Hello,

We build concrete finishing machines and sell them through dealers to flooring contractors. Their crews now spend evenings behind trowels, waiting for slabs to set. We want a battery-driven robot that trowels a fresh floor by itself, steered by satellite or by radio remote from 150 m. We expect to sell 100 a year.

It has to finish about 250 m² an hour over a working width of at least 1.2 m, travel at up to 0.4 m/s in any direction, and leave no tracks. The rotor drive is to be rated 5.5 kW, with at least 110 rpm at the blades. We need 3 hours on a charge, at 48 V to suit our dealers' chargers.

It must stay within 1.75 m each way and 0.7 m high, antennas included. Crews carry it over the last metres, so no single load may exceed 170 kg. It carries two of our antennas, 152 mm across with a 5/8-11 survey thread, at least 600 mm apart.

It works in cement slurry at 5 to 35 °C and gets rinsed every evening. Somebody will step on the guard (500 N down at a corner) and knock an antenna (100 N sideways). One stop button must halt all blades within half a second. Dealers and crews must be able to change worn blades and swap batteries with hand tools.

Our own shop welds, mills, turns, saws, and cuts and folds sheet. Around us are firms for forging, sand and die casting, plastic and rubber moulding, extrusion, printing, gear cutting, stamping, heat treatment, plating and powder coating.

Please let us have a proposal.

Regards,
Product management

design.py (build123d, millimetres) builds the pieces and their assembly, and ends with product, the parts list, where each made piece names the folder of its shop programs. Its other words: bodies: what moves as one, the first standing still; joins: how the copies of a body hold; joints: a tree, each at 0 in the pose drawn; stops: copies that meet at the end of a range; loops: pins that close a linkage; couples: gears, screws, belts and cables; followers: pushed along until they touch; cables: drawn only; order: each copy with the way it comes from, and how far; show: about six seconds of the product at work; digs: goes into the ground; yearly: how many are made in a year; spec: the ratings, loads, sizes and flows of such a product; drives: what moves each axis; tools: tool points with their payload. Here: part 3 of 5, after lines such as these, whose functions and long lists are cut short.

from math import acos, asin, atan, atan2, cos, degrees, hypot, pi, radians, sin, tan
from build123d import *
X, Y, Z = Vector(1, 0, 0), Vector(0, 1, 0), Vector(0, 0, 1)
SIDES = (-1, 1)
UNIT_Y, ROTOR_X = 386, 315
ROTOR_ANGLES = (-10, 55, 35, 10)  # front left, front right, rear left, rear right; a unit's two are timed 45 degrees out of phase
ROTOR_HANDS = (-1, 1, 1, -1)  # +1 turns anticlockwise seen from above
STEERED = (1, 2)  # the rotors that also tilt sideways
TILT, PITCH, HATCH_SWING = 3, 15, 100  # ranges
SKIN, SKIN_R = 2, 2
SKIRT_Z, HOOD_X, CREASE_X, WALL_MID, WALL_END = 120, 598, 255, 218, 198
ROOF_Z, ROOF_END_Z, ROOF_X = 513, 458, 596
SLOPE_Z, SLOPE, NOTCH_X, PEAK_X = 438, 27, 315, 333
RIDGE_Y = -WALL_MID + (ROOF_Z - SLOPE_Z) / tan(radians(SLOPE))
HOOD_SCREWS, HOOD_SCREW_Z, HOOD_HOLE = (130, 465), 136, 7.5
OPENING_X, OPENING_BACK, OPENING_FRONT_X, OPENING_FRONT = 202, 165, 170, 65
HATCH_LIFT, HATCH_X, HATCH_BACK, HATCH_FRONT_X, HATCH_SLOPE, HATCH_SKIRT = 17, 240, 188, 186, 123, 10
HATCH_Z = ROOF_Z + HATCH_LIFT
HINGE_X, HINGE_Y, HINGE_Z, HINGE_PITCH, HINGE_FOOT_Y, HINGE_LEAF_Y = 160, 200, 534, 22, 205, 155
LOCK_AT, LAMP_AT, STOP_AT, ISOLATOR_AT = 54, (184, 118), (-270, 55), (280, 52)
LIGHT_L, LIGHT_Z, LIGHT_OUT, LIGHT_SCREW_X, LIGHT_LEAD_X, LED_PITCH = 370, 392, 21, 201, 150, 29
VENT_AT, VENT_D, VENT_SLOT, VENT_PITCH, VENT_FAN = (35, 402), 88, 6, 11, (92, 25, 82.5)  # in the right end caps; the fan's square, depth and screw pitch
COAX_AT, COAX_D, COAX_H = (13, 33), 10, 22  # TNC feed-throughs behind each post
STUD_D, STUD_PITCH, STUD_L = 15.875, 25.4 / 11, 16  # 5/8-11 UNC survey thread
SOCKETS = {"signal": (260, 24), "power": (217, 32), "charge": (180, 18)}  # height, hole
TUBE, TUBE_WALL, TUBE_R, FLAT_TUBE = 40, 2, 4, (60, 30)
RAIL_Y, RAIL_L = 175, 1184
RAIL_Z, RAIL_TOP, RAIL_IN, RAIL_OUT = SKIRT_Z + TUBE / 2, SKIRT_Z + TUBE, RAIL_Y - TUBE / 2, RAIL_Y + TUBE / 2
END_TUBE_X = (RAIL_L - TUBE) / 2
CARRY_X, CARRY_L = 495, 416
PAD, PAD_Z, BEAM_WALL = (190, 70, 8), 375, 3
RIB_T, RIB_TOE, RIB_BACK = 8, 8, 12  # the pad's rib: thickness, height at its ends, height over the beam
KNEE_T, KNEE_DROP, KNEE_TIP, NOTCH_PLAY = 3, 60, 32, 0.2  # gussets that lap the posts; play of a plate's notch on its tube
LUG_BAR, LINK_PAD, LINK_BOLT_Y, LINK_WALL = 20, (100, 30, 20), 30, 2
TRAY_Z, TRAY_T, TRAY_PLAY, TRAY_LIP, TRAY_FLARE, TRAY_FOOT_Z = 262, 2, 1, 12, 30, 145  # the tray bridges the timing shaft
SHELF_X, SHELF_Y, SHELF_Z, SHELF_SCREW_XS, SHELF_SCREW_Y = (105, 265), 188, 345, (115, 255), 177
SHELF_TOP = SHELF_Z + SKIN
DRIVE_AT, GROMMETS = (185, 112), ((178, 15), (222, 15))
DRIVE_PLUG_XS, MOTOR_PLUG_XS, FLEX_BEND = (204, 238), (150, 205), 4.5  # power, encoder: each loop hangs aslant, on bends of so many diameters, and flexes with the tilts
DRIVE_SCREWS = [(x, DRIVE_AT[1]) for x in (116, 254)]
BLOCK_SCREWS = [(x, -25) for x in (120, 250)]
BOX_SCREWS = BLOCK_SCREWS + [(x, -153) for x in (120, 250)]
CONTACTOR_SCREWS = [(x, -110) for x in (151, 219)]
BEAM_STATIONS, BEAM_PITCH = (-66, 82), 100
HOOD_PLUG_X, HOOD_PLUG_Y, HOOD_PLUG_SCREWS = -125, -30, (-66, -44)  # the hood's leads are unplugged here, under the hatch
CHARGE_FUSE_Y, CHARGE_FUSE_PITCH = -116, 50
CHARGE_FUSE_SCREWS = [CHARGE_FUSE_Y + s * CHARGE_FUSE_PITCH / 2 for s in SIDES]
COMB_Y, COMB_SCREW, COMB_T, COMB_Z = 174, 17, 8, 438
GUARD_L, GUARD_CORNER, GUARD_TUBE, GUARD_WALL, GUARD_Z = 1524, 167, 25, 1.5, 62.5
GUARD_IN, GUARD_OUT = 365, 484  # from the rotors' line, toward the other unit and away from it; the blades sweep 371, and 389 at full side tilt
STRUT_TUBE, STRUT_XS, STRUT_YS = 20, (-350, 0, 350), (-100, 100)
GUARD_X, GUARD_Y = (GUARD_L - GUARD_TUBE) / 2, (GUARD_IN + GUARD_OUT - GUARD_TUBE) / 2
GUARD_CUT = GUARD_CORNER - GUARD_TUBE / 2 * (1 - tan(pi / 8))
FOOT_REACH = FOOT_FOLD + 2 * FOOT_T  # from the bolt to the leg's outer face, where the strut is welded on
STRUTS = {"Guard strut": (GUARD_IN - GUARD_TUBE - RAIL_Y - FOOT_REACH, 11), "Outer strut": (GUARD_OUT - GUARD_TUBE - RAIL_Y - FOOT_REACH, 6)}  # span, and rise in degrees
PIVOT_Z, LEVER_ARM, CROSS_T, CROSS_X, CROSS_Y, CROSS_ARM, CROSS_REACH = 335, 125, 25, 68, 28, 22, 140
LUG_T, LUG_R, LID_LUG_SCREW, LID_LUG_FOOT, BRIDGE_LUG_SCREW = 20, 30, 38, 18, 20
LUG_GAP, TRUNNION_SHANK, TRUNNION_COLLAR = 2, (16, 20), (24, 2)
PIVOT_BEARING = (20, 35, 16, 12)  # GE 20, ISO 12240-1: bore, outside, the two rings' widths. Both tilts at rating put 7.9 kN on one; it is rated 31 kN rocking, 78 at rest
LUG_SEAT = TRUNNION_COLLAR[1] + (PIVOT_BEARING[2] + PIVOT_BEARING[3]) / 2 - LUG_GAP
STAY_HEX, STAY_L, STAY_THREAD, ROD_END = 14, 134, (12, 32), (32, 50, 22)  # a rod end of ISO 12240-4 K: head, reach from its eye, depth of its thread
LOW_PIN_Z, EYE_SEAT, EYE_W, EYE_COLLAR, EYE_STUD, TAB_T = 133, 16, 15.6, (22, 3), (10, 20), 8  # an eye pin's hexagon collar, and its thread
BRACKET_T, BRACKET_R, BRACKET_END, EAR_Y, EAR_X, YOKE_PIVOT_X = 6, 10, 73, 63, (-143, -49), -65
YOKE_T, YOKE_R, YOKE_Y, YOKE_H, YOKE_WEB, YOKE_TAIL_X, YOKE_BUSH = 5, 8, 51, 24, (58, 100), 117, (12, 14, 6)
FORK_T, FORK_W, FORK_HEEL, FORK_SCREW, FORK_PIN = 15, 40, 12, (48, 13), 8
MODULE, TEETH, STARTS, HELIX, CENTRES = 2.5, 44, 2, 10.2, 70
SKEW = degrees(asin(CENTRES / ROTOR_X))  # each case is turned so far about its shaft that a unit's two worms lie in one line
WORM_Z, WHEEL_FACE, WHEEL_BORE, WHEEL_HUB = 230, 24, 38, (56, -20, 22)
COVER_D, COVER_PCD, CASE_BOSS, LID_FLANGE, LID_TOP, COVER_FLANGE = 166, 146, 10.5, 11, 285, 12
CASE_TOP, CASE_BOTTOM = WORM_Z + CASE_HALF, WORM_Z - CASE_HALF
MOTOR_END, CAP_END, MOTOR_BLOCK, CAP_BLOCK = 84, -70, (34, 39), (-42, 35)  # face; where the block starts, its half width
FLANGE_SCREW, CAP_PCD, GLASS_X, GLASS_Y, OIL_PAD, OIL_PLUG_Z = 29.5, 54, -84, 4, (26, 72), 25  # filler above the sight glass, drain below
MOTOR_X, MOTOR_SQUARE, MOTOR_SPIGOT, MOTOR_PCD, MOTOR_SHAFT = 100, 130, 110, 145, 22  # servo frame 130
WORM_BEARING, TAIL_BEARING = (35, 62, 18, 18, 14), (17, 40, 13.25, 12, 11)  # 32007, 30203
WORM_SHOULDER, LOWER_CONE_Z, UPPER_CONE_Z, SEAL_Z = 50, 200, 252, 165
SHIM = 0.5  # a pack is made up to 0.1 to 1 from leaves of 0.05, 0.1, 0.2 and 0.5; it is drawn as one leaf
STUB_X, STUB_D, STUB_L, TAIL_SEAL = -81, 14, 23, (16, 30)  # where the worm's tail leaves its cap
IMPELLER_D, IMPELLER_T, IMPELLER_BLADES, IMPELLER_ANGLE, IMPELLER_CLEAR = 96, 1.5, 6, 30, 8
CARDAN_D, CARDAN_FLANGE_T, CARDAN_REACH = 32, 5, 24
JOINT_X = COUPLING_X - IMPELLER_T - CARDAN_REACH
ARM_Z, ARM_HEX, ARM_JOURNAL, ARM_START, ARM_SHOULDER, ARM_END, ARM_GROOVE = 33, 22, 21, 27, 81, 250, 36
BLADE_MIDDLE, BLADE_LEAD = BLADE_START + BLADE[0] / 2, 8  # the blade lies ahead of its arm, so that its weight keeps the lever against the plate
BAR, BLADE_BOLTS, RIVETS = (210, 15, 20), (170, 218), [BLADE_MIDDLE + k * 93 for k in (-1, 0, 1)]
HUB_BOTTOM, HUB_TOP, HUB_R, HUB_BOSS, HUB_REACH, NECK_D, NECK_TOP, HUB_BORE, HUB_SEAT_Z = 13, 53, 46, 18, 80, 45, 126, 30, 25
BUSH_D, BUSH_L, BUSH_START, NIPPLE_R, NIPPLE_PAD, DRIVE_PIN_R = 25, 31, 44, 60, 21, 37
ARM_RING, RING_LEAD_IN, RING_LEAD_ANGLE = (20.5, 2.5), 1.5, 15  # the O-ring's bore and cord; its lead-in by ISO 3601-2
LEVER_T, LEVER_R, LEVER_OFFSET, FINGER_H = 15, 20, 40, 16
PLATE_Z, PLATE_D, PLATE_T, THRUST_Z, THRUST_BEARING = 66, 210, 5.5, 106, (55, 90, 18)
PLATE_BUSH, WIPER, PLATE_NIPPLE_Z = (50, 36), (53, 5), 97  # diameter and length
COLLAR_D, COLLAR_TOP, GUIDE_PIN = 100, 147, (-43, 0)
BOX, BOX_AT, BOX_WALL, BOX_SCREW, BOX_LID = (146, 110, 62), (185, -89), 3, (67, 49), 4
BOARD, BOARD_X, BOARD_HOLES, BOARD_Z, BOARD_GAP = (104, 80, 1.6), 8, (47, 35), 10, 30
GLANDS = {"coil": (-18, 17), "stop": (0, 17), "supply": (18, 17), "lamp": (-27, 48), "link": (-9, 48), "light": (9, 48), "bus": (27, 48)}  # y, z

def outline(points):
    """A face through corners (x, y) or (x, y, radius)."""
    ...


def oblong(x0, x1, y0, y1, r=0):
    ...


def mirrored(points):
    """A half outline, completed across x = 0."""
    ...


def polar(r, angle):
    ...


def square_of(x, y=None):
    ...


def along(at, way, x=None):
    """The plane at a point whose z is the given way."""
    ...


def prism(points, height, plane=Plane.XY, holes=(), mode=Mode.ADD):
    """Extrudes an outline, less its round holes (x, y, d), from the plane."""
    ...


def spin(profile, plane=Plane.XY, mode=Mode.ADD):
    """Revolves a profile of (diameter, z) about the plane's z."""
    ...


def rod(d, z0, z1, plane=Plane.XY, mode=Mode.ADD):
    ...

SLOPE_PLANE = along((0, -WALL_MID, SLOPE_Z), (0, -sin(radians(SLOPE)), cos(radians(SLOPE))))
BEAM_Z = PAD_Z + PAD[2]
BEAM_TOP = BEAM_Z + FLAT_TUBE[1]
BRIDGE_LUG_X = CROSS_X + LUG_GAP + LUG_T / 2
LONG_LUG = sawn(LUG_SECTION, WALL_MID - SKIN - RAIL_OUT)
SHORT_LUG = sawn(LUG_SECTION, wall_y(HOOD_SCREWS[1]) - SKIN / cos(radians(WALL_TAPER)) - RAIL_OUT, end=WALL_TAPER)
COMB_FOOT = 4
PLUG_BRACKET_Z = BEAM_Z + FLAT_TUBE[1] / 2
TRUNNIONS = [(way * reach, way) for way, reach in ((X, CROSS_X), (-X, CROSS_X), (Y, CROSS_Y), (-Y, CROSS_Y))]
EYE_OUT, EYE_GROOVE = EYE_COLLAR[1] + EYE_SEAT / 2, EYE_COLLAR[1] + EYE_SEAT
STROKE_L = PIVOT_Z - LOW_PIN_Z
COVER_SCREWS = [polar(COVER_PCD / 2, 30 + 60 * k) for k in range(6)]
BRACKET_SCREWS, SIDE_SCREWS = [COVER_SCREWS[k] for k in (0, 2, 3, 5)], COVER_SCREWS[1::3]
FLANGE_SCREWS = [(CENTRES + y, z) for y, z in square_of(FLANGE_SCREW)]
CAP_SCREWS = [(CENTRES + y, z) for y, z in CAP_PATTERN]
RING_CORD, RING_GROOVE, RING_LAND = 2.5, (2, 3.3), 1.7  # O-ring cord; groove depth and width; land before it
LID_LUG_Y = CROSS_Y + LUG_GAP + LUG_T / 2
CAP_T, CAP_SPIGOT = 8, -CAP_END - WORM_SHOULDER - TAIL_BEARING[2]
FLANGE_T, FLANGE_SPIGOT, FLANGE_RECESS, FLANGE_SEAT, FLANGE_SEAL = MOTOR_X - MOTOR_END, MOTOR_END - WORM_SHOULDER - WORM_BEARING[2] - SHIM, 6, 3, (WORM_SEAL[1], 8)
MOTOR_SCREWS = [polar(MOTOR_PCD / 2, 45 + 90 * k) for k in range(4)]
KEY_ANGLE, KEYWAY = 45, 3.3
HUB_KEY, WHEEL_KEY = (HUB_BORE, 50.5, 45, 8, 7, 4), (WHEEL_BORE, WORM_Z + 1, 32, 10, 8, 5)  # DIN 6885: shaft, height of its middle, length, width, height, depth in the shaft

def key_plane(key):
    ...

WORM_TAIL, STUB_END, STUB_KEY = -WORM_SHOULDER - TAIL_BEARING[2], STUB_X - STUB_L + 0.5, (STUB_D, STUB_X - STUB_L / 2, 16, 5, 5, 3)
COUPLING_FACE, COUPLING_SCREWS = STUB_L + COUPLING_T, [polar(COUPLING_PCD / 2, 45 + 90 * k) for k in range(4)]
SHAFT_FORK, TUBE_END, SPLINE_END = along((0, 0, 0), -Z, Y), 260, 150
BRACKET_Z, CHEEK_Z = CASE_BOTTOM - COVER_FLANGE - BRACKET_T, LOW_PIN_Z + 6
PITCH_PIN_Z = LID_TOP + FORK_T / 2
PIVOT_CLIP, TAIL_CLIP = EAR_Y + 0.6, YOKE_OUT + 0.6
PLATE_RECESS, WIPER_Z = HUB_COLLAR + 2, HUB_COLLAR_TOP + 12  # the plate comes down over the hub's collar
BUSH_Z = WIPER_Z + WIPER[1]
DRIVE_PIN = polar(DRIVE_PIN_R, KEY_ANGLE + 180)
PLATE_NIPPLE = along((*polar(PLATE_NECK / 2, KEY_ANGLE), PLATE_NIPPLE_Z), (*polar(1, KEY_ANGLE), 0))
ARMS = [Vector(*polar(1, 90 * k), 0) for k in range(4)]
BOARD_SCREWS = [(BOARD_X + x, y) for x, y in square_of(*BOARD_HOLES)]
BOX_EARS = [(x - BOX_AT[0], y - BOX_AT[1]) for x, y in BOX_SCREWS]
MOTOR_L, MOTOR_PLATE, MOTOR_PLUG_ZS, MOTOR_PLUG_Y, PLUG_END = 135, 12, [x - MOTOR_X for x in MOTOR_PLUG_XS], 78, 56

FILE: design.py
def make_vent_fan():
    """Blows toward z = 0. Its rotor is drawn standing, in one piece with the frame."""
    (square, deep, pitch), hub = VENT_FAN, 36
    with BuildPart() as part:
        prism(oblong(-square / 2, square / 2, -square / 2, square / 2, 4), deep, holes=[(0, 0, VENT_D), *[(*p, 4.5) for p in square_of(pitch / 2)]])
        rod(hub, 1, deep - 1)
        for k in range(4):
            prism(oblong(0, VENT_D / 2 + 1, -2, 2), 3, Plane.XY.rotated((0, 0, 90 * k)).offset(1))
        for k in range(7):
            blade = Plane(Rot(0, 0, 360 * k / 7) * Pos(0, 0, 14) * Rot(35, 0, 0))
            prism([(hub / 2 - 3, -6), (VENT_D / 2 - 3, -12, 3), (VENT_D / 2 - 3, 12, 3), (hub / 2 - 3, 6)], 1.2, blade)
    return part.part


def module_case(pitch, length, width, high, hole, fins=0):
    """A cased unit on a foot with two holes along x."""
    prism(oblong(-pitch / 2 - 6, pitch / 2 + 6, -min(width / 2, 25), min(width / 2, 25), 3), 3, holes=[(s * pitch / 2, 0, hole) for s in SIDES])
    prism(oblong(-length / 2, length / 2, -width / 2, width / 2, 3), high)
    for k in range(fins):
        prism(oblong(6 + 9 * k - length / 2, 10 + 9 * k - length / 2, -width, width), 7, Plane.XY.offset(high - 7), mode=Mode.SUBTRACT)


DRIVE_PORTS = {"supply": (9, -28, 16), "branch": (27, -28, 15), "bus in": (27, 10, 11), "bus out": (45, 10, 11)}  # x, y, diameter
DRIVE_TOP, DRIVE_PLUG_Z = 52, 27


def make_servo_drive():
    with BuildPart() as part:
        module_case(DRIVE_SCREWS[1][0] - DRIVE_SCREWS[0][0], 126, 84, 42, 4.5, fins=6)
        for x, y, d in DRIVE_PORTS.values():
            rod(d, 40, DRIVE_TOP, Plane((x, y, 0)))
        for x, d in zip(DRIVE_PLUG_XS, (22, 17)):
            rod(d, 0, 16, along((x - DRIVE_AT[0], PLUG_END - DRIVE_AT[1], DRIVE_PLUG_Z), Y))
    return part.part


BLOCK_PORTS, BLOCK_TOP = range(-48, 49, 16), 38
BLOCK_PLUGS, BLOCK_PLUG = {"stop": -48, "coil": 0, "fan": 30, "converter": 46}, (26, 20)  # the small plugs in its side: x; reach and height


def make_power_block():
    with BuildPart() as part:
        module_case(BLOCK_SCREWS[1][0] - BLOCK_SCREWS[0][0], 114, 34, 32, 4.5)
        for x in BLOCK_PORTS:
            rod(15, 30, BLOCK_TOP, Plane((x, 0, 0)))
        for x in BLOCK_PLUGS.values():
            rod(10, 0, BLOCK_PLUG[0], along((x, 0, BLOCK_PLUG[1]), -Y))
    return part.part


CONTACTOR_TOP, CONTACTOR_STUD = 56, 14


def make_contactor():
    with BuildPart() as part:
        module_case(CONTACTOR_SCREWS[1][0] - CONTACTOR_SCREWS[0][0], 40, 30, 8, 4.5)
        spin([(0, 0), (56, 0), (56, 44, 4), (0, 44)])
        for s in SIDES:
            rod(18, 40, CONTACTOR_TOP, Plane((s * CONTACTOR_STUD, 0, 0)))
        rod(10, 20, 34, along((0, 0, BLOCK_PLUG[1]), Y))
    return part.part


def beam_unit(width, high, ports, fins=0):
    """Stands on a bridge beam; its plugs (x, side, diameter) point across the beam."""
    with BuildPart() as part:
        module_case(BEAM_PITCH, 84, width, high, 5.5, fins)
        for x, side, d in ports:
            rod(d, 0, BEAM_PLUG[0], along((x, 0, BEAM_PLUG[1]), Y * side))
    return part.part


BEAM_PLUG = (32, 13)  # reach from the beam's middle, height


def make_fuse_holder():
    return beam_unit(36, 28, [(14, 1, 16), (-14, 1, 16), (-14, -1, 16)])


def make_converter():
    return beam_unit(52, 32, [(-14, 1, 11), (20, 1, 11)], fins=8)


def make_radio_receiver():
    return beam_unit(48, 28, [(-14, -1, 11), (-14, 1, 11), (-30, 1, 8)])


FEED_PORT, TILT_PORT = 16, -14  # along the distributor; the pitch actuator's port lies opposite the feed


def make_distributor():
    """Each of its three outlets has a blade fuse under a sealed cap."""
    high = 24
    with BuildPart() as part:
        add(beam_unit(34, high, [(FEED_PORT, -1, 15), (TILT_PORT, -1, 12), (FEED_PORT, 1, 12), (TILT_PORT, 1, 12)]))
        for x in (0, 14, 28):
            prism(oblong(x - 5, x + 5, -11, 11, 2), 7, Plane.XY.offset(high))
    return part.part


CHARGE_FUSE_PLUG = (20, 14)  # reach from its middle, height


def make_charge_fuse():
    with BuildPart() as part:
        module_case(CHARGE_FUSE_PITCH, 36, 26, 26, 5.5)
        rod(16, -CHARGE_FUSE_PLUG[0], CHARGE_FUSE_PLUG[0], along((0, 0, CHARGE_FUSE_PLUG[1]), Y))
    return part.part


GNSS_PORTS, GNSS_PLUG = range(-40, 41, 16), (70, 30)


def make_gnss_receiver():
    with BuildPart() as part:
        prism(oblong(-71, 71, -70, 70, 4), 3, holes=[(x, y, 4.5) for x, y in BOX_EARS])
        prism(oblong(-58, 58, -54, 54, 6), 42)
        for y in GNSS_PORTS:
            rod(11, 0, GNSS_PLUG[0], along((0, y, GNSS_PLUG[1]), -X))
    return part.part


ANTENNA_SOCKET_Z = 6


def make_antenna():
    """Its two TNC sockets are under the dish, and are plugged once it is screwed home."""
    with BuildPart() as part:
        spin([(0, STUD_L + 1), (STUD_D, STUD_L + 1), (STUD_D, 0), (38, 0), (44, 14), (76, 25), (146, 28), (152, 34), (152, 52, 5), (128, 58), (70, 65, 60), (0, 65)])
        for k in range(6):
            prism(oblong(71, 80, -9, 9), 14, Plane.XY.rotated((0, 0, 60 * k + 15)).offset(44), mode=Mode.SUBTRACT)
        for s in SIDES:
            rod(13, ANTENNA_SOCKET_Z, 30, Plane((s * COAX_AT[0], COAX_AT[1], 0)))
    return part.part


def make_light_body():
    """Lies along x, and shines toward +z."""
    with BuildPart() as part:
        prism([(-13, -12, 2), (13, -12, 2), (13, 12, 1), (9, 12), (9, 6), (-9, 6), (-9, 12), (-13, 12, 1)], LIGHT_L, along((-LIGHT_L / 2, 0, 0), X))
        for k in (-6, -2, 2, 6):  # straps over the lens
            prism(mirrored([(11, 9), (11, -6), (14.5, -6), (14.5, 13.5, 2)]), 6, along((k * LED_PITCH - 3, 0, 0), X))
        for s in SIDES:
            rod(5, 0, 9, along((s * LIGHT_L / 2, 0, 0), X * -s), Mode.SUBTRACT)
    return part.part


def make_light_lens():
    with BuildPart() as part:
        prism(oblong(2 - LIGHT_L / 2, LIGHT_L / 2 - 2, -9, 9), 3, Plane.XY.offset(6))
        for k in range(12):
            spin([(0, 9), (16, 9), (10, 12), (0, 12.5)], Plane(((k - 5.5) * LED_PITCH, 0, 0)))
    return part.part


def panel_body(bezel, depth, d=22):
    """The part of a panel fitting that stands in the hole; the panel's face is z = 0."""
    spin([(0, -depth), (d - 2, -depth), (d - 2, -14), (d, -14), (d, 0), *bezel])


STOP_NECK, STOP_DEPTH = 22, 44


def make_stop_body():
    with BuildPart() as part:
        panel_body([(30, 0), (30, 6), (26, 10), (16, 10), (16, 0), (0, 0)], STOP_NECK)
    return part.part


def make_stop_contacts():
    """Clips on the neck, behind the nut."""
    with BuildPart() as part:
        prism(oblong(-15, 15, -21, 21, 2), STOP_DEPTH - 14, Plane.XY.offset(-STOP_DEPTH))
        rod(20, -STOP_NECK, 0, mode=Mode.SUBTRACT)
    return part.part


def make_stop_button():
    with BuildPart() as part:
        spin([(0, 5), (15.9, 5), (15.9, 16), (38, 16), (38, 24, 4), (20, 29, 10), (0, 29)])
    return part.part


ISOLATOR_DEPTH, ISOLATOR_D = 42, 46


def make_isolator_body():
    """Goes in from behind the panel; its two studs lie under a sealed cover, and get their leads on the bench."""
    with BuildPart() as part:
        spin([(0, -ISOLATOR_DEPTH), (ISOLATOR_D, -ISOLATOR_DEPTH, 3), (ISOLATOR_D, -SKIN), (22, -SKIN), (22, 26), (14, 26), (14, 10.1), (19, 10.1), (19, 6), (0, 6)])
        prism(oblong(-2.2, 2.2, -9.4, 9.4), 20, Plane.XY.offset(6), mode=Mode.SUBTRACT)
    return part.part


def make_isolator_nut():
    with BuildPart() as part:
        spin([(22, 0), (56, 0), (56, 8, 3), (36, 14), (32, 26), (22, 26)])
    return part.part


def make_isolator_key():
    with BuildPart() as part:
        rod(13.9, 6, 44)
        prism(oblong(-9, 9, -2, 2), 4, Plane.XY.offset(6))
        prism(oblong(-34, 22, -6, 6, 5), 16, Plane.XY.offset(36))
    return part.part


def make_lamp_body():
    with BuildPart() as part:
        panel_body([(44, 0), (44, 8), (0, 8)], 20)
    return part.part


def make_lamp_dome():
    with BuildPart() as part:
        spin([(0, 8), (42, 8), (40, 28, 16), (0, 28)])
    return part.part


SOCKET_DEPTH, PLUG_L = 26, {"signal": 82, "power": 88, "charge": 34}


def make_panel_socket(kind):
    d = SOCKETS[kind][1]
    with BuildPart() as part:
        panel_body([(d + 8, 0), (d + 8, 3), (d, 3), (d, 16), (0, 16)], SOCKET_DEPTH, d)
    return part.part


def make_cable_plug(kind):
    d, length = SOCKETS[kind][1], PLUG_L[kind]
    tail = [(d + 2, 34), (d + 2, 56), (d + 5, 56), (d + 5, 66), (d - 8, length), (0, length)] if kind != "charge" else [(0, 34)]
    with BuildPart() as part:
        spin([(0, 16), (d, 16), (d, 5), (d + 9, 5), (d + 9, 30), (d + 4, 34), *tail])
    return part.part


KNUCKLE, HINGE_W, HINGE_MIDDLE, HINGE_STOP = 5.5, 36, 12, -65

def hinge_plane(x):
    return along((x, HINGE_Y, HINGE_Z), X)


def make_hinge_foot():
    foot, far = ROOF_Z + SKIN - HINGE_Z, HINGE_FOOT_Y - HINGE_Y + 8
    with BuildPart() as part:
        prism([(-KNUCKLE, foot), (far, foot), (far, foot + 9), (KNUCKLE, -3), (KNUCKLE, KNUCKLE, KNUCKLE), (-KNUCKLE, KNUCKLE, KNUCKLE)], HINGE_W, hinge_plane(-HINGE_W / 2))
        prism([(0, 0), polar(14, HINGE_STOP), (16, 10), (-10, 10), (-10, -4.5)], HINGE_MIDDLE + 0.2, hinge_plane(-HINGE_MIDDLE / 2 - 0.1), mode=Mode.SUBTRACT)
        rod(2 * KNUCKLE + 0.4, -HINGE_MIDDLE / 2 - 0.1, HINGE_MIDDLE / 2 + 0.1, hinge_plane(0), Mode.SUBTRACT)
        rod(5, -HINGE_W / 2, HINGE_W / 2, hinge_plane(0))
        for s in SIDES:
            rod(4, 0, 9, Plane((s * HINGE_PITCH / 2, HINGE_FOOT_Y, ROOF_Z + SKIN)), Mode.SUBTRACT)
    return part.part


def make_hinge_leaf():
    top, finger = Plane.XY.offset(HATCH_Z + SKIN), HINGE_STOP + HATCH_SWING
    with BuildPart() as part:
        prism(oblong(-HINGE_W / 2, HINGE_W / 2, HINGE_LEAF_Y - 8, HINGE_Y - 8, 3), 5, top, [(s * HINGE_PITCH / 2, HINGE_LEAF_Y, 4) for s in SIDES])
        prism([(-10, -2), (0, -2), (0, 0), polar(9, finger), polar(9, finger + 35), (-10, 3)], HINGE_MIDDLE, hinge_plane(-HINGE_MIDDLE / 2))
        rod(2 * KNUCKLE, -HINGE_MIDDLE / 2, HINGE_MIDDLE / 2, hinge_plane(0))
        rod(5.06, -HINGE_W, HINGE_W, hinge_plane(0), Mode.SUBTRACT)
    return part.part


CAM_Z = -SKIN - HATCH_LIFT


def make_lock_body():
    with BuildPart() as part:
        spin([(12, -16), (19, -16), (19, 0), (24, 0), (23, 3), (18, 4), (12, 4)])
    return part.part


def make_lock_barrel():
    with BuildPart() as part:
        spin([(0, CAM_Z), (16, CAM_Z), (16, -16.1), (11.9, -16.1), (11.9, 4.1), (15, 4.1), (15, 5.5), (0, 5.5)])
        prism(oblong(-3.5, 3.5, -3.5, 3.5), 3, Plane.XY.offset(CAM_Z - 3))
        prism(oblong(-1, 1, -5, 5), 5, Plane.XY.offset(1), mode=Mode.SUBTRACT)
        rod(4, CAM_Z - 3, CAM_Z + 5, mode=Mode.SUBTRACT)
    return part.part


def make_lock_cam():
    """Its tip is ramped all round, and draws the hatch down on its seal."""
    reach = (RIDGE_Y + WALL_MID) / cos(radians(SLOPE)) + HATCH_LIFT * tan(radians(SLOPE / 2)) - LOCK_AT - OPENING_FRONT + 13
    tongue, back = oblong(-9, 9, -reach, 9, 8), Plane.XY.offset(CAM_Z - 3)
    with BuildPart() as part:
        prism(tongue, 0.4, back)
        extrude(back.offset(0.4) * outline(tongue), 2.6, taper=65)
        prism(oblong(-9, 9, 20 - reach, 9, 8), 3, back)
        prism(oblong(-3.55, 3.55, -3.55, 3.55), 3, back, mode=Mode.SUBTRACT)
    return part.part


def make_hatch_seal():
    """A strip round the opening, over the ridge."""
    # The hollow strip is 20 high when free, and the shut hatch squeezes it to 15; it is drawn solid and nearly squeezed
    (x0, x1), high = (OPENING_X + 4, OPENING_X + 14), HATCH_LIFT - SKIN + 1.8
    ridge = (RIDGE_Y + WALL_MID) / cos(radians(SLOPE)) + SKIN * tan(radians(SLOPE / 2))
    mitre = along((0, RIDGE_Y, ROOF_Z), (0, cos(radians(SLOPE / 2)), sin(radians(SLOPE / 2))))
    with BuildPart() as nose:
        prism(mirrored([(OPENING_FRONT_X + 1, OPENING_FRONT - 2, 4), (x0, ridge), (x0, ridge + 9), (x1, ridge + 9), (x1, ridge), (OPENING_FRONT_X + 9, OPENING_FRONT - 12, 12)]), high, SLOPE_PLANE.offset(SKIN))
        split(bisect_by=mitre, keep=Keep.BOTTOM)
    with BuildPart() as part:
        prism(mirrored([(x0, OPENING_BACK + 3, 6), (x0, RIDGE_Y - 9), (x1, RIDGE_Y - 9), (x1, OPENING_BACK + 13, 16)]), high, Plane.XY.offset(ROOF_Z + SKIN))
        split(bisect_by=mitre, keep=Keep.TOP)
        add(nose.part)
    return part.part


# ---------------------------------------------------------------- where each copy goes, in the order of assembly

places, bodies = {}, {"chassis": []}
joins, joints, loops, couples, followers, drives, stops, tools = [], [], [], [], [], [], [], []
HERE, TURNED = Location(), Rot(0, 0, 180)
# Screws in tapped holes are set with threadlocker; no join is listed for them


def spot(at, way=Z, x=None):
    return along(at, way, x).location


def lying(at, way):
    return spot(at, way, Z.cross(way))


def point(frame, at):
    return [round(v, 4) for v in (frame * Pos(*at)).position]


def heading(frame, way):
    return [round(v, 6) + 0.0 for v in ((frame * Pos(*way)).position - frame.position).normalized()]


class Bench:
    """A group that is put together on its own: the frame that its sizes run in, its body, and its steps."""

    def __init__(self, name, frame, body="chassis"):
        self.name, self.frame, self.body, self.steps = name, frame, body, []

    def lay(self, piece, at, body=None):
        places.setdefault(piece, []).append(self.frame * at)
        copy = f"{piece}-{len(places[piece])}"
        bodies.setdefault(body or self.body, []).append(copy)
        return copy

    def put(self, piece, *spots, way=Z, travel=60, to=(), body=None, **words):
        """Each copy comes from its own +z, or the way given in its own axes; to: the copies it is joined to, then the join."""
        laid, ways = [], {}
        for at in spots or (HERE,):
            laid.append(self.lay(piece, at, body))
            ways.setdefault(tuple(heading(self.frame * at, way)), []).append(laid[-1])
            joins.extend([laid[-1], other, to[-1]] for other in to[:-1])
        self.steps += [{"put": some, **({} if "path" in words else {"from": list(way), "travel": travel}), **words} for way, some in ways.items()]
        return laid if len(laid) > 1 else laid[0]

    def unit(self, pieces, at, way=Z, travel=60, moving=(None, None)):
        """The parts of one bought unit go in together."""
        laid = [self.lay(piece, at, body) for piece, body in zip(pieces, moving)]
        self.steps.append({"put": laid, "from": heading(self.frame * at, way), "travel": travel})
        return laid

    def take(self, group, way, travel, **words):
        self.steps += [{"group": group.name, "steps": group.steps}, {"put": ["@" + group.name], **(words or {"from": heading(self.frame, way), "travel": travel})}]

    def joint(self, name, kind, on_body, moves, at, axis, span=None, **words):
        joints.append({"name": name, "type": kind, "on": on_body, "moves": moves, "at": point(self.frame, at), "axis": heading(self.frame, axis), **({"range": span} if span else {}), **words})


def join(a, b, kind):
    joins.append([a, b, kind])


def module_at(side):
    return Pos(side * ROTOR_X, 0, 0) * (HERE if side > 0 else TURNED)


UNITS = [Pos(0, s * UNIT_Y, 0) for s in SIDES]
MODULES = [unit * module_at(s) for unit in UNITS for s in SIDES]
ROTORS = ("front left", "front right", "rear left", "rear right")
GUARD_FEET = [spot((x, s * RAIL_Y, SKIRT_Z), Z, Y * s) for s in SIDES for x in STRUT_XS] + [spot((s * END_TUBE_X, y, SKIRT_Z), Z, X * s) for s in SIDES for y in STRUT_YS]
BEAM_SIDE, SKEWED = spot((-FLAT_TUBE[0] / 2, 0, PLUG_BRACKET_Z), -X), Rot(0, 0, SKEW)


def chassis(name, unit):
    """MIG welded, then powder coated."""
    bench, beams = Bench(f"{name} chassis", unit), []
    rails = [bench.put("Side rail", turn * lying((0, RAIL_Y, RAIL_Z), X), way=Y) for turn in (TURNED, HERE)]
    sleeves = [foot * Pos(0, 0, TUBE / 2) for foot in GUARD_FEET]
    for rail, some in zip(rails, (sleeves[:3], sleeves[3:6])):
        bench.put("Guard sleeve", *some, to=(rail, "weld"))
    bench.put("Battery tray", Pos(0, 0, TRAY_Z), to=(*rails, "weld"))
    for s in SIDES:
        end = bench.put("End tube", lying((s * END_TUBE_X, 0, RAIL_Z), Y), way=Y, to=(*rails, "weld"))
        bench.put("Guard sleeve", *(sleeves[6:8] if s < 0 else sleeves[8:]), to=(end, "weld"))
        bench.put("Link block", lying((s * (RAIL_L + LINK_PAD[2]) / 2, 0, RAIL_Z), Y), way=Y, to=(end, "weld"))
        bench.put("Carry socket", lying((s * CARRY_X, 0, SKIRT_Z - FLAT_TUBE[1] / 2), Y), way=-Y, to=(*rails, "weld"))
        posts = [bench.put("Bridge post", spot((s * ROTOR_X, i * RAIL_Y, (BEAM_Z + RAIL_TOP) / 2), Z, X * -i), to=(rail, "weld")) for i, rail in zip(SIDES, rails)]
        beam = bench.put("Bridge beam", module_at(s) * lying((0, 0, BEAM_Z + FLAT_TUBE[1] / 2), Y), way=Y, to=(*posts, "weld"))
        for i, post in zip(SIDES, posts):
            bench.put("Bridge knee", spot((s * ROTOR_X, i * RAIL_IN, BEAM_Z), Y * -i, X * i), way=-Y, travel=40, to=(post, beam, "weld"))
            bench.put("Bridge cap", spot((s * ROTOR_X, i * RAIL_OUT, BEAM_Z), Y * i, X * -i), travel=20, to=(post, beam, "weld"))
        pad = bench.put("Bridge pad", module_at(s) * Pos(0, 0, PAD_Z), way=-Z, to=(beam, "weld"))
        bench.put("Bridge rib", module_at(s) * spot((0, RIB_T / 2, BEAM_Z), -Y), way=Y, to=(beam, pad, "weld"))
        doubler = bench.put("Rail doubler", module_at(s) * spot((0, KNEE_T - RAIL_IN, RAIL_Z), -Y), way=-Z, to=(rails[s < 0], posts[s < 0], "weld"))
        bench.put("Side tab", module_at(s) * spot((CROSS_X - TAB_T, -LEVER_ARM, LOW_PIN_Z), X), way=X, to=(rails[s < 0], doubler, "weld"))
        beams.append(beam)
        for i, rail in zip(SIDES, rails):
            for piece, cut, x in (("Long lug", LONG_LUG, HOOD_SCREWS[0]), ("Short lug", SHORT_LUG, HOOD_SCREWS[1])):
                bench.put(piece, spot((s * x, i * (RAIL_OUT + cut["length"] / 2), HOOD_SCREW_Z), Y * i, X * -s), to=(rail, "weld"))
    for s, beam, rail in zip(SIDES, beams, rails):
        bench.put("Beam rivet nut", *[module_at(s) * Pos(0, y + i * BEAM_PITCH / 2, BEAM_TOP) for y in BEAM_STATIONS for i in SIDES], travel=30, to=(beam, "stake"))
        bench.put("Beam rivet nut", *[module_at(s) * Pos(*p, BEAM_TOP) for p in square_of(COMB_SCREW, COMB_Y)], travel=30, to=(beam, "stake"))
        bench.put("Beam rivet nut", *[module_at(s) * BEAM_SIDE * Pos(y, 0, 0) for y in (*HOOD_PLUG_SCREWS, *CHARGE_FUSE_SCREWS)], travel=30, to=(beam, "stake"))
        bench.put("Rivet nut", *[Pos(i * (ROTOR_X + x), s * SHELF_SCREW_Y, RAIL_TOP) for x in SHELF_SCREW_XS for i in SIDES], travel=30, to=(rail, "stake"))
    return bench


def guard(name, unit, outward):
    bench, rails, ring = Bench(f"{name} guard", unit), [], Pos(0, outward * (GUARD_OUT - GUARD_IN) / 2, 0)
    for k in range(8):
        out = Vector(*polar(1, 45 * k), 0)
        reach = [round(v) for v in (out.X, out.Y)]
        middle = [r * (half - GUARD_CUT / 2 * (k % 2)) for r, half in zip(reach, (GUARD_X, GUARD_Y))]
        piece = "Guard corner" if k % 2 else "Guard side" if k % 4 else "Guard end"
        rails.append(bench.put(piece, ring * spot((*middle, GUARD_Z), out.cross(Z), out), way=Y, to=(*rails[-1:], *rails[:k == 7], "weld")))
    for foot in GUARD_FEET:
        out = heading(foot, X)
        piece = "Outer strut" if out[1] == outward else "Guard strut"
        span, rise = STRUTS[piece]
        down = Vector(cos(radians(rise)), 0, -sin(radians(rise)))
        strut = spot((FOOT_REACH + span / 2, 0, GUARD_Z - SKIRT_Z + span / 2 * tan(radians(rise))), down, Y.cross(down))
        laid = bench.put(piece, foot * strut, way=-Z, travel=20, to=(rails[round(degrees(atan2(out[1], out[0])) / 45)], "weld"))
        bench.put("Guard foot", foot, to=(laid, "weld"))
    if outward > 0:  # the rear unit is set down last, so its guard carries the cover
        bench.put("Gap cover", Pos(0, -UNIT_Y, GUARD_Z + GUARD_TUBE / 2), to=(rails[6], "weld"))
    return bench


def cylinder(bench, name, kind, at, on_body, pushes, length, way):
    """An actuator that hangs from one pin and pushes on another."""
    case, ram = f"{name} cylinder", f"{name} rod"
    pair = bench.unit((f"{kind} cylinder", f"{kind} rod"), at, way=way, travel=70, moving=(case, ram))
    local = Bench(name, bench.frame * at)
    local.joint(f"{name} swing", "hinge", on_body, case, (0, 0, 0), Y)
    local.joint(f"{name} stroke", "slide", case, ram, (0, 0, -120), -Z)
    loops.append({"between": [ram, pushes], "at": point(local.frame, (0, 0, -length)), "axis": heading(local.frame, Y)})
    return pair


def eye_pins(bench, face, on_body, pushes, plate):
    """face: where the upper pin seats on the cross, with y outward. The lower pin goes through a plate that thick."""
    pins = [(face * spot((0, 0, z), Y), body) for z, body in ((0, on_body), (-STROKE_L, pushes))]
    for at, body in pins:
        bench.put("Eye pin", at, body=body, travel=30)
    bench.put("Flange nut M10", pins[1][0] * spot(Z * -plate, -Z), body=pushes, travel=20)
    return pins


def clip_eyes(bench, pins):
    for at, body in pins:
        bench.put("E-clip", at * Pos(0, 0, EYE_GROOVE), way=-X, travel=25, body=body)


def tilt_actuator(bench, name, face, on_body, pushes, plate):
    pins = eye_pins(bench, face, on_body, pushes, plate)
    pair = cylinder(bench, name, "Tilt", face * Pos(0, EYE_OUT, 0), on_body, pushes, STROKE_L, Y)
    clip_eyes(bench, pins)
    drives.append({"joint": name, "by": pair, **TILT_DRIVE})


def stay(bench, name):
    """Stands on the pins of a side tilt actuator. It is turned until the rotor is upright, and then both nuts are jammed."""
    pins = eye_pins(bench, SIDE_TILT, "chassis", "chassis", TAB_T)
    link = Bench(name, bench.frame * SIDE_TILT * Pos(0, EYE_OUT, -STROKE_L / 2))
    link.put("Stay")
    for end, nut, head in ((HERE, "Thin nut M12", "Rod end"), (Rot(0, 180, 0), "Left-hand nut M12", "Left-hand rod end")):
        link.put(nut, end * spot(Z * (STROKE_L / 2 - ROD_END[1]), -Z), way=-Z, travel=30)
        link.put(head, end * Pos(0, 0, STROKE_L / 2), travel=30)
    bench.take(link, X, 40)
    clip_eyes(bench, pins)


MAIN_TILT, SIDE_TILT = Pos(-LEVER_ARM, -EAR_Y, PIVOT_Z) * TURNED, Pos(CROSS_X, -LEVER_ARM, PIVOT_Z) * Rot(0, 0, -90)
RING_SEAT = Pos(0, 0, RING_LAND + RING_GROOVE[1] / 2)


def on_worm(x, way=X, y=CENTRES, z=0):
    return SKEWED * spot((x, y, WORM_Z + z), way)


def gearbox(k):
    name, turn = ROTORS[k], Rot(0, 0, ROTOR_ANGLES[k])
    box, rotor, worm, plate, collar, yoke = (f"{name} {part}" for part in ("gearbox", "rotor", "worm", "plate", "collar", "yoke"))
    cross = f"{name} cross" if k in STEERED else "chassis"
    bench, top, bottom = Bench(f"{name} drive", MODULES[k], box), spot(Z * CASE_TOP, -Z), Pos(0, 0, CASE_BOTTOM)

    # The output bearings come apart: each cup is pressed into its bare cover and each cone on the shaft, so that no roller takes the press
    lower, upper = spot(Z * LOWER_CONE_Z, -Z), Pos(0, 0, UPPER_CONE_Z)
    cover = bench.put("Gear cover", bottom)
    bench.put("Lower cup", lower, way=-Z, to=(cover, "press"))
    bench.put("Output shim", bottom * Pos(0, 0, -SHIM), travel=20)
    bench.put("Cover O-ring", bottom * RING_SEAT, in_place="opened")
    bench.put("Guide pin", Pos(*GUIDE_PIN, CASE_BOTTOM - COVER_FLANGE + 11 - 60), way=-Z, to=(cover, "press"))
    bench.put("Output seal", Pos(0, 0, SEAL_Z), way=-Z, to=(cover, "press"))
    spindle, keyed = Bench(f"{name} spindle", bench.frame, rotor), turn * Rot(0, 0, KEY_ANGLE)
    shaft = spindle.put("Output shaft", keyed)
    spindle.put("Lower cone", lower, travel=190, to=(shaft, "press"))
    spindle.put("Wheel key", keyed * key_plane(WHEEL_KEY).location, travel=20)
    wheel = spindle.put("Worm wheel", keyed * Pos(0, 0, WORM_Z), travel=70)
    # The upper bearing lies above the oil, and is packed with a grease of the same base
    spindle.put("Output cone", upper, to=(shaft, "press"))
    bench.take(spindle, Z, 190)
    case = bench.put("Gear case", SKEWED * Pos(0, 0, WORM_Z), travel=90)
    lid = Bench(f"{name} lid", bench.frame, box)
    lid_copy = lid.put("Gear lid", top)
    lid.put("Output cup", upper, way=-Z, to=(lid_copy, "press"))
    lid.put("Output shim", top * Pos(0, 0, -SHIM), travel=30)
    lid.put("Cover O-ring", top * RING_SEAT, in_place="opened")
    lid.put("Breather", Pos(0, 0, LID_TOP))
    bench.take(lid, Z, 40)
    bench.put("Cap screw M6x20", *[Pos(*p, CASE_TOP + LID_FLANGE) for p in COVER_SCREWS])
    bench.put("Cap screw M6x20", *[spot((*p, CASE_BOTTOM - COVER_FLANGE), -Z) for p in SIDE_SCREWS])
    bench.put("Gearbox bracket", way=-Z, travel=160)
    bench.put("Cap screw M6x30", *[spot((*p, BRACKET_Z), -Z) for p in BRACKET_SCREWS])
    bench.put("Sight glass", on_worm(GLASS_X, -X, GLASS_Y), travel=20)
    bench.put("Oil plug", *[on_worm(GLASS_X, -X, GLASS_Y, s * OIL_PLUG_Z) for s in SIDES], travel=20)

    screw = bench.put("Worm", on_worm(0), travel=200, body=worm)  # it is turned in past the wheel, like a screw
    tail = bench.unit(("Tail cone", "Tail cup"), on_worm(-WORM_SHOULDER, -X), moving=(worm, box))
    head = bench.unit(("Worm cone", "Worm cup"), on_worm(WORM_SHOULDER), moving=(worm, box))
    for a, b in ((tail[0], screw), (head[0], screw), (tail[1], case), (head[1], case)):
        join(a, b, "press")
    cap = Bench(f"{name} worm cap", bench.frame, box)
    cap_copy = cap.put("Worm cap", on_worm(CAP_END))
    cap.put("Cap O-ring", on_worm(CAP_END) * RING_SEAT, in_place="opened")
    cap.put("Tail seal", on_worm(CAP_END - CAP_T), way=-Z, to=(cap_copy, "press"))
    bench.take(cap, heading(SKEWED, -X), 50)
    bench.put("Cap screw M6x20", *[on_worm(CAP_END - CAP_T, -X, *p) for p in CAP_SCREWS])
    stub = on_worm(STUB_X, -X)
    bench.put("Stub key", on_worm(0) * key_plane(STUB_KEY).location, travel=20, body=worm)
    bench.put("Fan hub", stub, travel=30, body=worm)
    bench.put("Wide washer M5", stub * Pos(0, 0, STUB_L), travel=20, body=worm)
    bench.put("Cap screw M5x12", stub * Pos(0, 0, STUB_L + 2), travel=30, body=worm)
    bench.put("Right-hand impeller" if ROTOR_HANDS[k] < 0 else "Left-hand impeller", stub * Pos(0, 0, COUPLING_FACE), travel=20, body=worm)

    bench.put("Hub key", keyed * key_plane(HUB_KEY).location, body=rotor, travel=20)
    fork, tail_pin = Bench(yoke, bench.frame, yoke), lambda s, y: spot((YOKE_TAIL_X, s * y, LOW_PIN_Z), Y * s)
    legs = fork.put("Yoke", Pos(0, 0, LOW_PIN_Z))
    fork.put("Yoke bush", *[spot((YOKE_PIVOT_X, s * (YOKE_Y - 0.2), LOW_PIN_Z), Y * s) for s in SIDES], travel=20, to=(legs, "press"))
    bench.take(fork, -Z, 130)
    bench.put("Yoke pin", spot((YOKE_PIVOT_X, 0, LOW_PIN_Z), Y), travel=140)
    bench.put("E-clip", *[spot((YOKE_PIVOT_X, s * PIVOT_CLIP, LOW_PIN_Z), Y * s, Z) for s in SIDES], way=-X, travel=25)
    thrust = Bench(f"{name} thrust", bench.frame, plate)
    disc = thrust.put("Pressure plate", turn)
    thrust.put("Plate bush", turn * spot(Z * (BUSH_Z + PLATE_BUSH[1]), -Z, PLATE_NIPPLE.z_dir), to=(disc, "press"))
    thrust.put("Plate wiper", Pos(0, 0, WIPER_Z), way=-Z, travel=30, to=(disc, "press"))
    thrust.put("Grease nipple", turn * PLATE_NIPPLE.location, travel=20)
    inner, outer = thrust.unit(("Thrust inner ring", "Thrust outer ring"), Pos(0, 0, THRUST_Z), moving=(plate, collar))
    sleeve = thrust.put("Thrust collar", body=collar, to=(outer, "press"))
    join(inner, disc, "press")
    bench.take(thrust, -Z, 130)
    bench.put("Collar pin", *[spot((0, s * (COLLAR_D / 2 - 18), LOW_PIN_Z), Y * s) for s in SIDES], body=collar, to=(sleeve, "press"))

    fork_screws = [Pos(FORK_SCREW[0], s * FORK_SCREW[1], LID_TOP + FORK_T) for s in SIDES]
    bench.put("Pitch fork", Pos(0, 0, LID_TOP))
    bench.put("Spring washer M8", *fork_screws, travel=20)
    bench.put("Cap screw M8x30", *[at * Pos(0, 0, 1.6) for at in fork_screws], travel=40)
    pair = cylinder(bench, f"{name} pitch", "Pitch", Pos(YOKE_TAIL_X, 0, PITCH_PIN_Z), box, yoke, PITCH_PIN_Z - LOW_PIN_Z, X)
    clevis = spot((YOKE_TAIL_X, FORK_W / 2, PITCH_PIN_Z), Y, -Z)
    bench.put("Clevis pin", clevis, travel=50)
    bench.put("Small E-clip", clevis * spot(Z * -(FORK_W + 0.3), -Z), way=-X, travel=20)
    bench.put("Tail spacer", *[tail_pin(s, EYE_SEAT / 2 - 0.1) for s in SIDES], way=X, travel=30, body=yoke)
    bench.put("Tail pin", tail_pin(1, 0), travel=130, body=yoke)
    bench.put("E-clip", *[tail_pin(s, TAIL_CLIP) * TURNED for s in SIDES], way=-X, travel=25, body=yoke)

    mount = Bench(f"{name} mount", bench.frame * Pos(0, 0, PIVOT_Z), cross)
    spider = mount.put("Cross")
    for at, way in TRUNNIONS:
        holder, piece = ("chassis", "Bridge lug") if way.X else (box, "Lid lug")
        seat = spot(at + way * LUG_GAP, way, (-Z if way.X else Z).cross(way))
        pin = mount.put("Trunnion", spot(at, way), to=(spider, "press"))
        inner, outer = mount.unit(("Trunnion inner ring", "Trunnion outer ring"), seat * Pos(0, 0, LUG_SEAT - PIVOT_BEARING[3] / 2), moving=(cross, holder))
        join(inner, pin, "press")
        mount.put(piece, seat, body=holder, to=(outer, "press"))
    bench.take(mount, Z, 80)
    bench.put("Cap screw M8x30", *[Pos(*p, LID_TOP + LID_LUG_FOOT) for p in square_of(LID_LUG_SCREW, LID_LUG_Y)], travel=40)
    tilt_actuator(bench, f"{name} tilt", MAIN_TILT, cross, box, BRACKET_T)

    bench.joint(f"{name} tilt", "hinge", cross, box, (0, 0, PIVOT_Z), Y, [-TILT, TILT])
    bench.joint(f"{name} spin", "hinge", box, rotor, (0, 0, LOWER_CONE_Z), Z)
    Bench(worm, bench.frame * on_worm(WORM_SHOULDER)).joint(worm, "hinge", box, worm, (0, 0, 0), Z)
    bench.joint(f"{name} pitch", "slide", rotor, plate, (0, 0, THRUST_Z), -Z, [0, PLATE_TRAVEL])
    bench.joint(f"{name} collar", "hinge", plate, collar, (0, 0, THRUST_Z + 9), Z)
    bench.joint(f"{name} yoke", "hinge", box, yoke, (YOKE_PIVOT_X, 0, LOW_PIN_Z), Y)
    loops.append({"between": [yoke, collar], "type": "slot", "at": point(bench.frame, (0, 0, LOW_PIN_Z)), "axis": heading(bench.frame, Y), "along": heading(bench.frame, X)})
    loops.append({"between": [collar, box], "type": "slot", "at": point(bench.frame, (*GUIDE_PIN, COLLAR_TOP - 2)), "axis": heading(bench.frame, X), "along": [0, 0, 1]})
    couples.append({"follows": worm, "drive": f"{name} spin", "ratio": TEETH / STARTS, "between": [screw, wheel], "unit": True})
    drives.append({"joint": f"{name} pitch", "by": pair, **PITCH_DRIVE})
    return bench, disc


def timing_shaft(unit_bench, pair):
    """Ties a unit's two worms together, so that its rotors stay in phase whatever a drive does. Its joints and spline follow the tilts."""
    left, right = (Bench(f"{ROTORS[k]} worm", MODULES[k] * on_worm(JOINT_X, -X), f"{ROTORS[k]} worm") for k in pair)
    near, far, tube, spline = *(f"{ROTORS[k]} cardan cross" for k in pair), *(f"{unit_bench.name} cardan {part}" for part in ("tube", "spline"))
    laid = [end.lay(piece, HERE, body) for end, piece, body in (
        (left, "Cardan flange", None), (left, "Cardan cross", near), (left, "Cardan tube", tube), (right, "Cardan spline", spline), (right, "Cardan cross", far), (right, "Cardan flange", None))]
    unit_bench.steps.append({"put": laid, "path": [[40 * v for v in heading(left.frame, Z)], [0, 0, -260]]})
    left.joint(near, "hinge", left.body, near, (0, 0, 0), X)
    left.joint(tube, "hinge", near, tube, (0, 0, 0), Y)
    left.joint(spline, "slide", tube, spline, (0, 0, TUBE_END - 20), Z)
    right.joint(far, "hinge", spline, far, (0, 0, 0), Y)
    loops.append({"between": [far, right.body], "at": point(right.frame, (0, 0, 0)), "axis": heading(right.frame, X)})


def couple_up(unit_bench, k):
    bench = Bench(ROTORS[k], MODULES[k] * on_worm(JOINT_X, -X), f"{ROTORS[k]} worm")
    for p in COUPLING_SCREWS:
        screw = bench.lay("Cap screw M5x12", Pos(*p, CARDAN_FLANGE_T - CARDAN_REACH))
        bench.steps.append({"put": [screw], "path": [[60 * v for v in heading(bench.frame, Z)], [0, 0, -200] if point(bench.frame, (*p, 0))[2] < WORM_Z else [45 * v for v in heading(bench.frame, (p[0], 0, 0))]]})
    unit_bench.steps += bench.steps


def rotor(k, disc):
    name, hand = ROTORS[k], ROTOR_HANDS[k]
    bench = Bench(f"{name} spider", MODULES[k] * Rot(0, 0, ROTOR_ANGLES[k]), f"{name} rotor")
    hub = bench.put("Spider hub")
    bench.put("Drive pin", Pos(*DRIVE_PIN, HUB_TOP - 16), to=(hub, "press"))
    for i, way in enumerate(ARMS):
        radial, body = lying(Z * ARM_Z, way), f"{name} arm {i + 1}"
        bench.put("Arm bush", radial * Pos(0, 0, BUSH_START), to=(hub, "press"))
        bench.put("Arm O-ring", radial * Pos(0, 0, (BUSH_START + BUSH_L + HUB_REACH - RING_LEAD_IN) / 2), travel=20)
        bench.put("Grease nipple", radial * spot((NIPPLE_PAD, 0, NIPPLE_R), X), travel=20)
        arm, lever = Bench(body, bench.frame * radial, body), Pos(0, 0, ARM_SHOULDER + LEVER_T / 2) * Rot(0, 90 + 90 * hand, 0)
        bar = arm.put("Trowel arm")
        arm.put("Lift lever", lever, way=Z * hand, travel=80)
        arm.put("Set screw M6x10", lever * spot((0, ARM_HEX / 2 + 10, 0), Y), travel=20)
        arm.put("Thin nut M8", lever * spot((LEVER_OFFSET, FINGER_H / 2, 0), Y), travel=20)
        dome = arm.put("Adjusting bolt", lever * spot((LEVER_OFFSET, PLATE_Z - ARM_Z, 0), Y))
        blade, flat = Bench(f"{name} blade {i + 1}", arm.frame, body), spot((0, -ARM_Z, 0), Y, Z)
        steel = blade.put("Blade", flat * Pos(BLADE_MIDDLE, hand * BLADE_LEAD, 0) * (HERE if hand > 0 else TURNED))
        back = blade.put("Backing bar", Pos(0, -(ARM_HEX + BAR[2]) / 2, BLADE_MIDDLE), way=Y)
        blade.put("Blade rivet", *[flat * Pos(r, 0, 0) for r in RIVETS], way=-Z, to=(steel, back, "stake"))
        arm.take(blade, -Y, 40)
        arm.put("Spring washer M8", *[spot((0, ARM_HEX / 2, r), Y) for r in BLADE_BOLTS], travel=20)
        arm.put("Bolt M8x35", *[spot((0, ARM_HEX / 2 + 1.6, r), Y) for r in BLADE_BOLTS])
        bench.take(arm, way, 70)
        bench.put("Button screw M8x12", spot(way * ARM_GROOVE + Z * HUB_BOTTOM, -Z), travel=20)
        bench.joint(f"{name} blade {i + 1}", "hinge", bench.body, body, way * NIPPLE_R + Z * ARM_Z, way * hand, [0, PITCH])
        followers.append({"joint": f"{name} blade {i + 1}", "between": [dome, disc], "toward": -1})
    tools.append({"on": hub, "at": point(bench.frame, (0, 0, 0)), "payload_kg": 0})  # the slab carries the blades; nothing is lifted
    return bench


# What each drive gives at its joint.
# Spin: 4.5 N m (13.5 peak) at 3000 rpm, through 22 to 1 at 82%. Tilts: 2.4 kN (3.2 peak) on the lever arm. Pitch: 1.5 kN (1.8 peak) on the yoke's tail.
# The controller keeps a rotor's two tilts together within TILT. A unit's two motors share its load through the timing shaft.
SPIN_DRIVE = {"rated": 81, "peak": 240, "speed": 780, "brake": False}
TILT_DRIVE = {"rated": round(2.4 * LEVER_ARM), "peak": round(3.2 * LEVER_ARM), "speed": 10, "brake": True}
YOKE_RATIO = 1 - YOKE_TAIL_X / YOKE_PIVOT_X
PITCH_DRIVE = {"rated": round(1500 * YOKE_RATIO), "peak": round(1800 * YOKE_RATIO), "speed": 1.4, "brake": True}  # no brake, but a screw that locks itself
PLATE_TRAVEL = round(LEVER_OFFSET * sin(radians(PITCH)) + (PLATE_Z - ARM_Z - 8) * (1 - cos(radians(PITCH))), 1)


def hang_module(unit_bench, k):
    """The gearbox goes up between the rails and under its bridge, the right one on to the timing shaft's pilot; the motor follows from the side."""
    name = ROTORS[k]
    bench, (drive, disc) = Bench(name, MODULES[k]), gearbox(k)
    box, cross, outward = f"{name} gearbox", f"{name} cross", heading(SKEWED, X)
    moves = [Vector(outward) * IMPELLER_CLEAR] * (k % 2) + [Z * -25, Y * 24, Z * -75, X * (-12 - IMPELLER_CLEAR * (k % 2)), Z * -300]
    bench.take(drive, -Z, 400, path=[[round(move.length * v, 3) for v in heading(bench.frame, move)] for move in moves])
    bench.put("Cap screw M8x25", *[Pos(*p, BEAM_Z) for p in square_of(BRIDGE_LUG_X, BRIDGE_LUG_SCREW)])
    bench.put("Worm shim", on_worm(WORM_SHOULDER + WORM_BEARING[2]), travel=40, body=box)
    adaptor = Bench(f"{name} motor flange", bench.frame, box)
    plate = adaptor.put("Motor flange", on_worm(MOTOR_END, -X))
    adaptor.put("Flange O-ring", on_worm(MOTOR_END, -X) * RING_SEAT, in_place="opened")
    adaptor.put("Worm seal", on_worm(MOTOR_END - FLANGE_SEAL[1] + 7, -X), way=-Z, to=(plate, "press"))
    bench.take(adaptor, outward, 40)
    bench.put("Cap screw M6x12", *[on_worm(MOTOR_END + FLANGE_SEAT, X, *p) for p in FLANGE_SCREWS], body=box)
    motor = bench.unit(("Motor case", "Motor shaft"), on_worm(MOTOR_X), travel=200, moving=(box, f"{name} worm"))
    bench.put("Cap screw M8x25", *[on_worm(MOTOR_X + MOTOR_PLATE, X, CENTRES + y, z) for y, z in MOTOR_SCREWS], body=box)
    drives.append({"joint": f"{name} spin", "by": motor, **SPIN_DRIVE})
    if k in STEERED:
        tilt_actuator(bench, f"{name} side tilt", SIDE_TILT, cross, "chassis", TAB_T)
        bench.joint(f"{name} side tilt", "hinge", "chassis", cross, (0, 0, PIVOT_Z), X, [-TILT, TILT])
    else:
        stay(bench, f"{name} stay")
    unit_bench.steps += bench.steps
    return disc


BOX_FRAME = Pos(*BOX_AT, SHELF_TOP)
BOARD_ZS = (BOARD_Z, BOARD_Z + BOARD[2] + BOARD_GAP)

def control_box(frame):
    bench = Bench("control box", frame * BOX_FRAME)
    case = bench.put("Control box")
    bench.put("Insert M3", *[Pos(*p, BOARD_Z) for p in BOARD_SCREWS], *[Pos(*p, BOX[2]) for p in square_of(*BOX_SCREW)], to=(case, "press"))  # knurled, and melted in
    bench.put("Cable gland", *[spot((-BOX[0] / 2, y, z), -X) for y, z in GLANDS.values()], travel=20)
    bench.put("Gland nut", *[spot((BOX_WALL - BOX[0] / 2, y, z), X) for y, z in GLANDS.values()], travel=20)
    bench.put("Stop board", Pos(BOARD_X, 0, BOARD_ZS[0]))
    bench.put("Board spacer", *[Pos(*p, BOARD_ZS[0] + BOARD[2]) for p in BOARD_SCREWS])
    bench.put("Control board", Pos(BOARD_X, 0, BOARD_ZS[1]))
    bench.put("Cap screw M3x6", *[Pos(*p, BOARD_ZS[1] + BOARD[2]) for p in BOARD_SCREWS])
    bench.put("Box gasket", Pos(0, 0, BOX[2]))
    bench.put("Box lid", Pos(0, 0, BOX[2] + 0.8))
    bench.put("Cap screw M3x10", *[Pos(*p, BOX[2] + 0.8 + BOX_LID) for p in square_of(*BOX_SCREW)])
    return bench


def beam_station(i):
    return spot((0, BEAM_STATIONS[i], BEAM_TOP), Z, Y)


HOOD_PLUGS = {0: ("Front hood", 1), 1: ("Isolator", -1), 2: ("Rear hood", -1)}  # by module: what it joins, and the way that it faces along the beam


def hood_plug(k):
    side = HOOD_PLUGS[k][1]
    return spot((HOOD_PLUG_X, HOOD_PLUG_Y + SKIN * (side > 0), PLUG_BRACKET_Z), Y * side)


def electrics(unit_bench, k):
    bench, shelf = Bench(ROTORS[k], MODULES[k]), Bench(f"{ROTORS[k]} shelf", MODULES[k])
    middle = lambda screws: Pos(sum(x for x, _ in screws) / len(screws), sum(y for _, y in screws) / len(screws), SHELF_TOP)
    gear = [("Servo drive", DRIVE_SCREWS)] + [("Power block", BLOCK_SCREWS), ("Contactor", CONTACTOR_SCREWS)] * (k % 2) + [("GNSS receiver", BOX_SCREWS)] * (k == 2)
    screws = [p for _, some in gear for p in some]
    tray = shelf.put("Shelf")
    shelf.put("Clinch nut M4", *[spot((*p, SHELF_Z), -Z) for p in screws + BOX_SCREWS * (k == 0)], travel=10, to=(tray, "press"))
    shelf.put("Shelf grommet", *[Pos(*p, SHELF_Z) for p in GROMMETS], travel=10)
    for piece, some in gear:
        shelf.put(piece, middle(some))
    shelf.put("Cap screw M4x10", *[Pos(*p, SHELF_TOP + 3) for p in screws])
    if k == 0:
        shelf.take(control_box(MODULES[k]), Z, 80)
        shelf.put("Cap screw M4x10", *[Pos(*p, SHELF_TOP + 4) for p in BOX_SCREWS])
    bench.take(shelf, Z, 260)
    bench.put("Cap screw M5x12", *[Pos(x, s * SHELF_SCREW_Y, RAIL_TOP + SKIN) for x in SHELF_SCREW_XS for s in SIDES], travel=20)
    for i, piece in enumerate(("Distributor", ("Converter", "Fuse holder", "Radio receiver", "Fuse holder")[k])):
        bench.put(piece, beam_station(i))
        bench.put("Cap screw M5x12", *[beam_station(i) * Pos(s * BEAM_PITCH / 2, 0, 3) for s in SIDES])
    for end in (HERE, TURNED)[1 - k % 2:]:
        bench.put("Cable comb", end * Pos(0, 0, BEAM_TOP))
        bench.put("Button screw M5x16", *[end * Pos(s * COMB_SCREW, COMB_Y, BEAM_TOP + COMB_FOOT) for s in SIDES])
    if k % 2 == 0:
        bench.put("Charge fuse", BEAM_SIDE * Pos(CHARGE_FUSE_Y, 0, 0), travel=30)
        bench.put("Cap screw M5x12", *[BEAM_SIDE * Pos(y, 0, 3) for y in CHARGE_FUSE_SCREWS], travel=30)
    if k in HOOD_PLUGS:
        bench.put("Plug bracket", BEAM_SIDE, travel=30)
        bench.put("Button screw M5x12", *[BEAM_SIDE * Pos(y, 0, SKIN) for y in HOOD_PLUG_SCREWS], travel=30)
        fitting(bench, (f"{HOOD_PLUGS[k][0]} socket", f"{HOOD_PLUGS[k][0]} plug"), hood_plug(k), SOCKETS["power"][1])
    unit_bench.steps += bench.steps


def fitting(bench, pieces, at, d=22, sheet=SKIN, moving=(None, None)):
    """Goes through a panel, and is held by its nut from behind."""
    pair = bench.unit(pieces, at, moving=moving)
    bench.put(f"Panel nut M{d}", at * spot((0, 0, -sheet), -Z), travel=45)
    return pair


def on_slope(at):
    return SLOPE_PLANE.location * Pos(*at, SKIN)
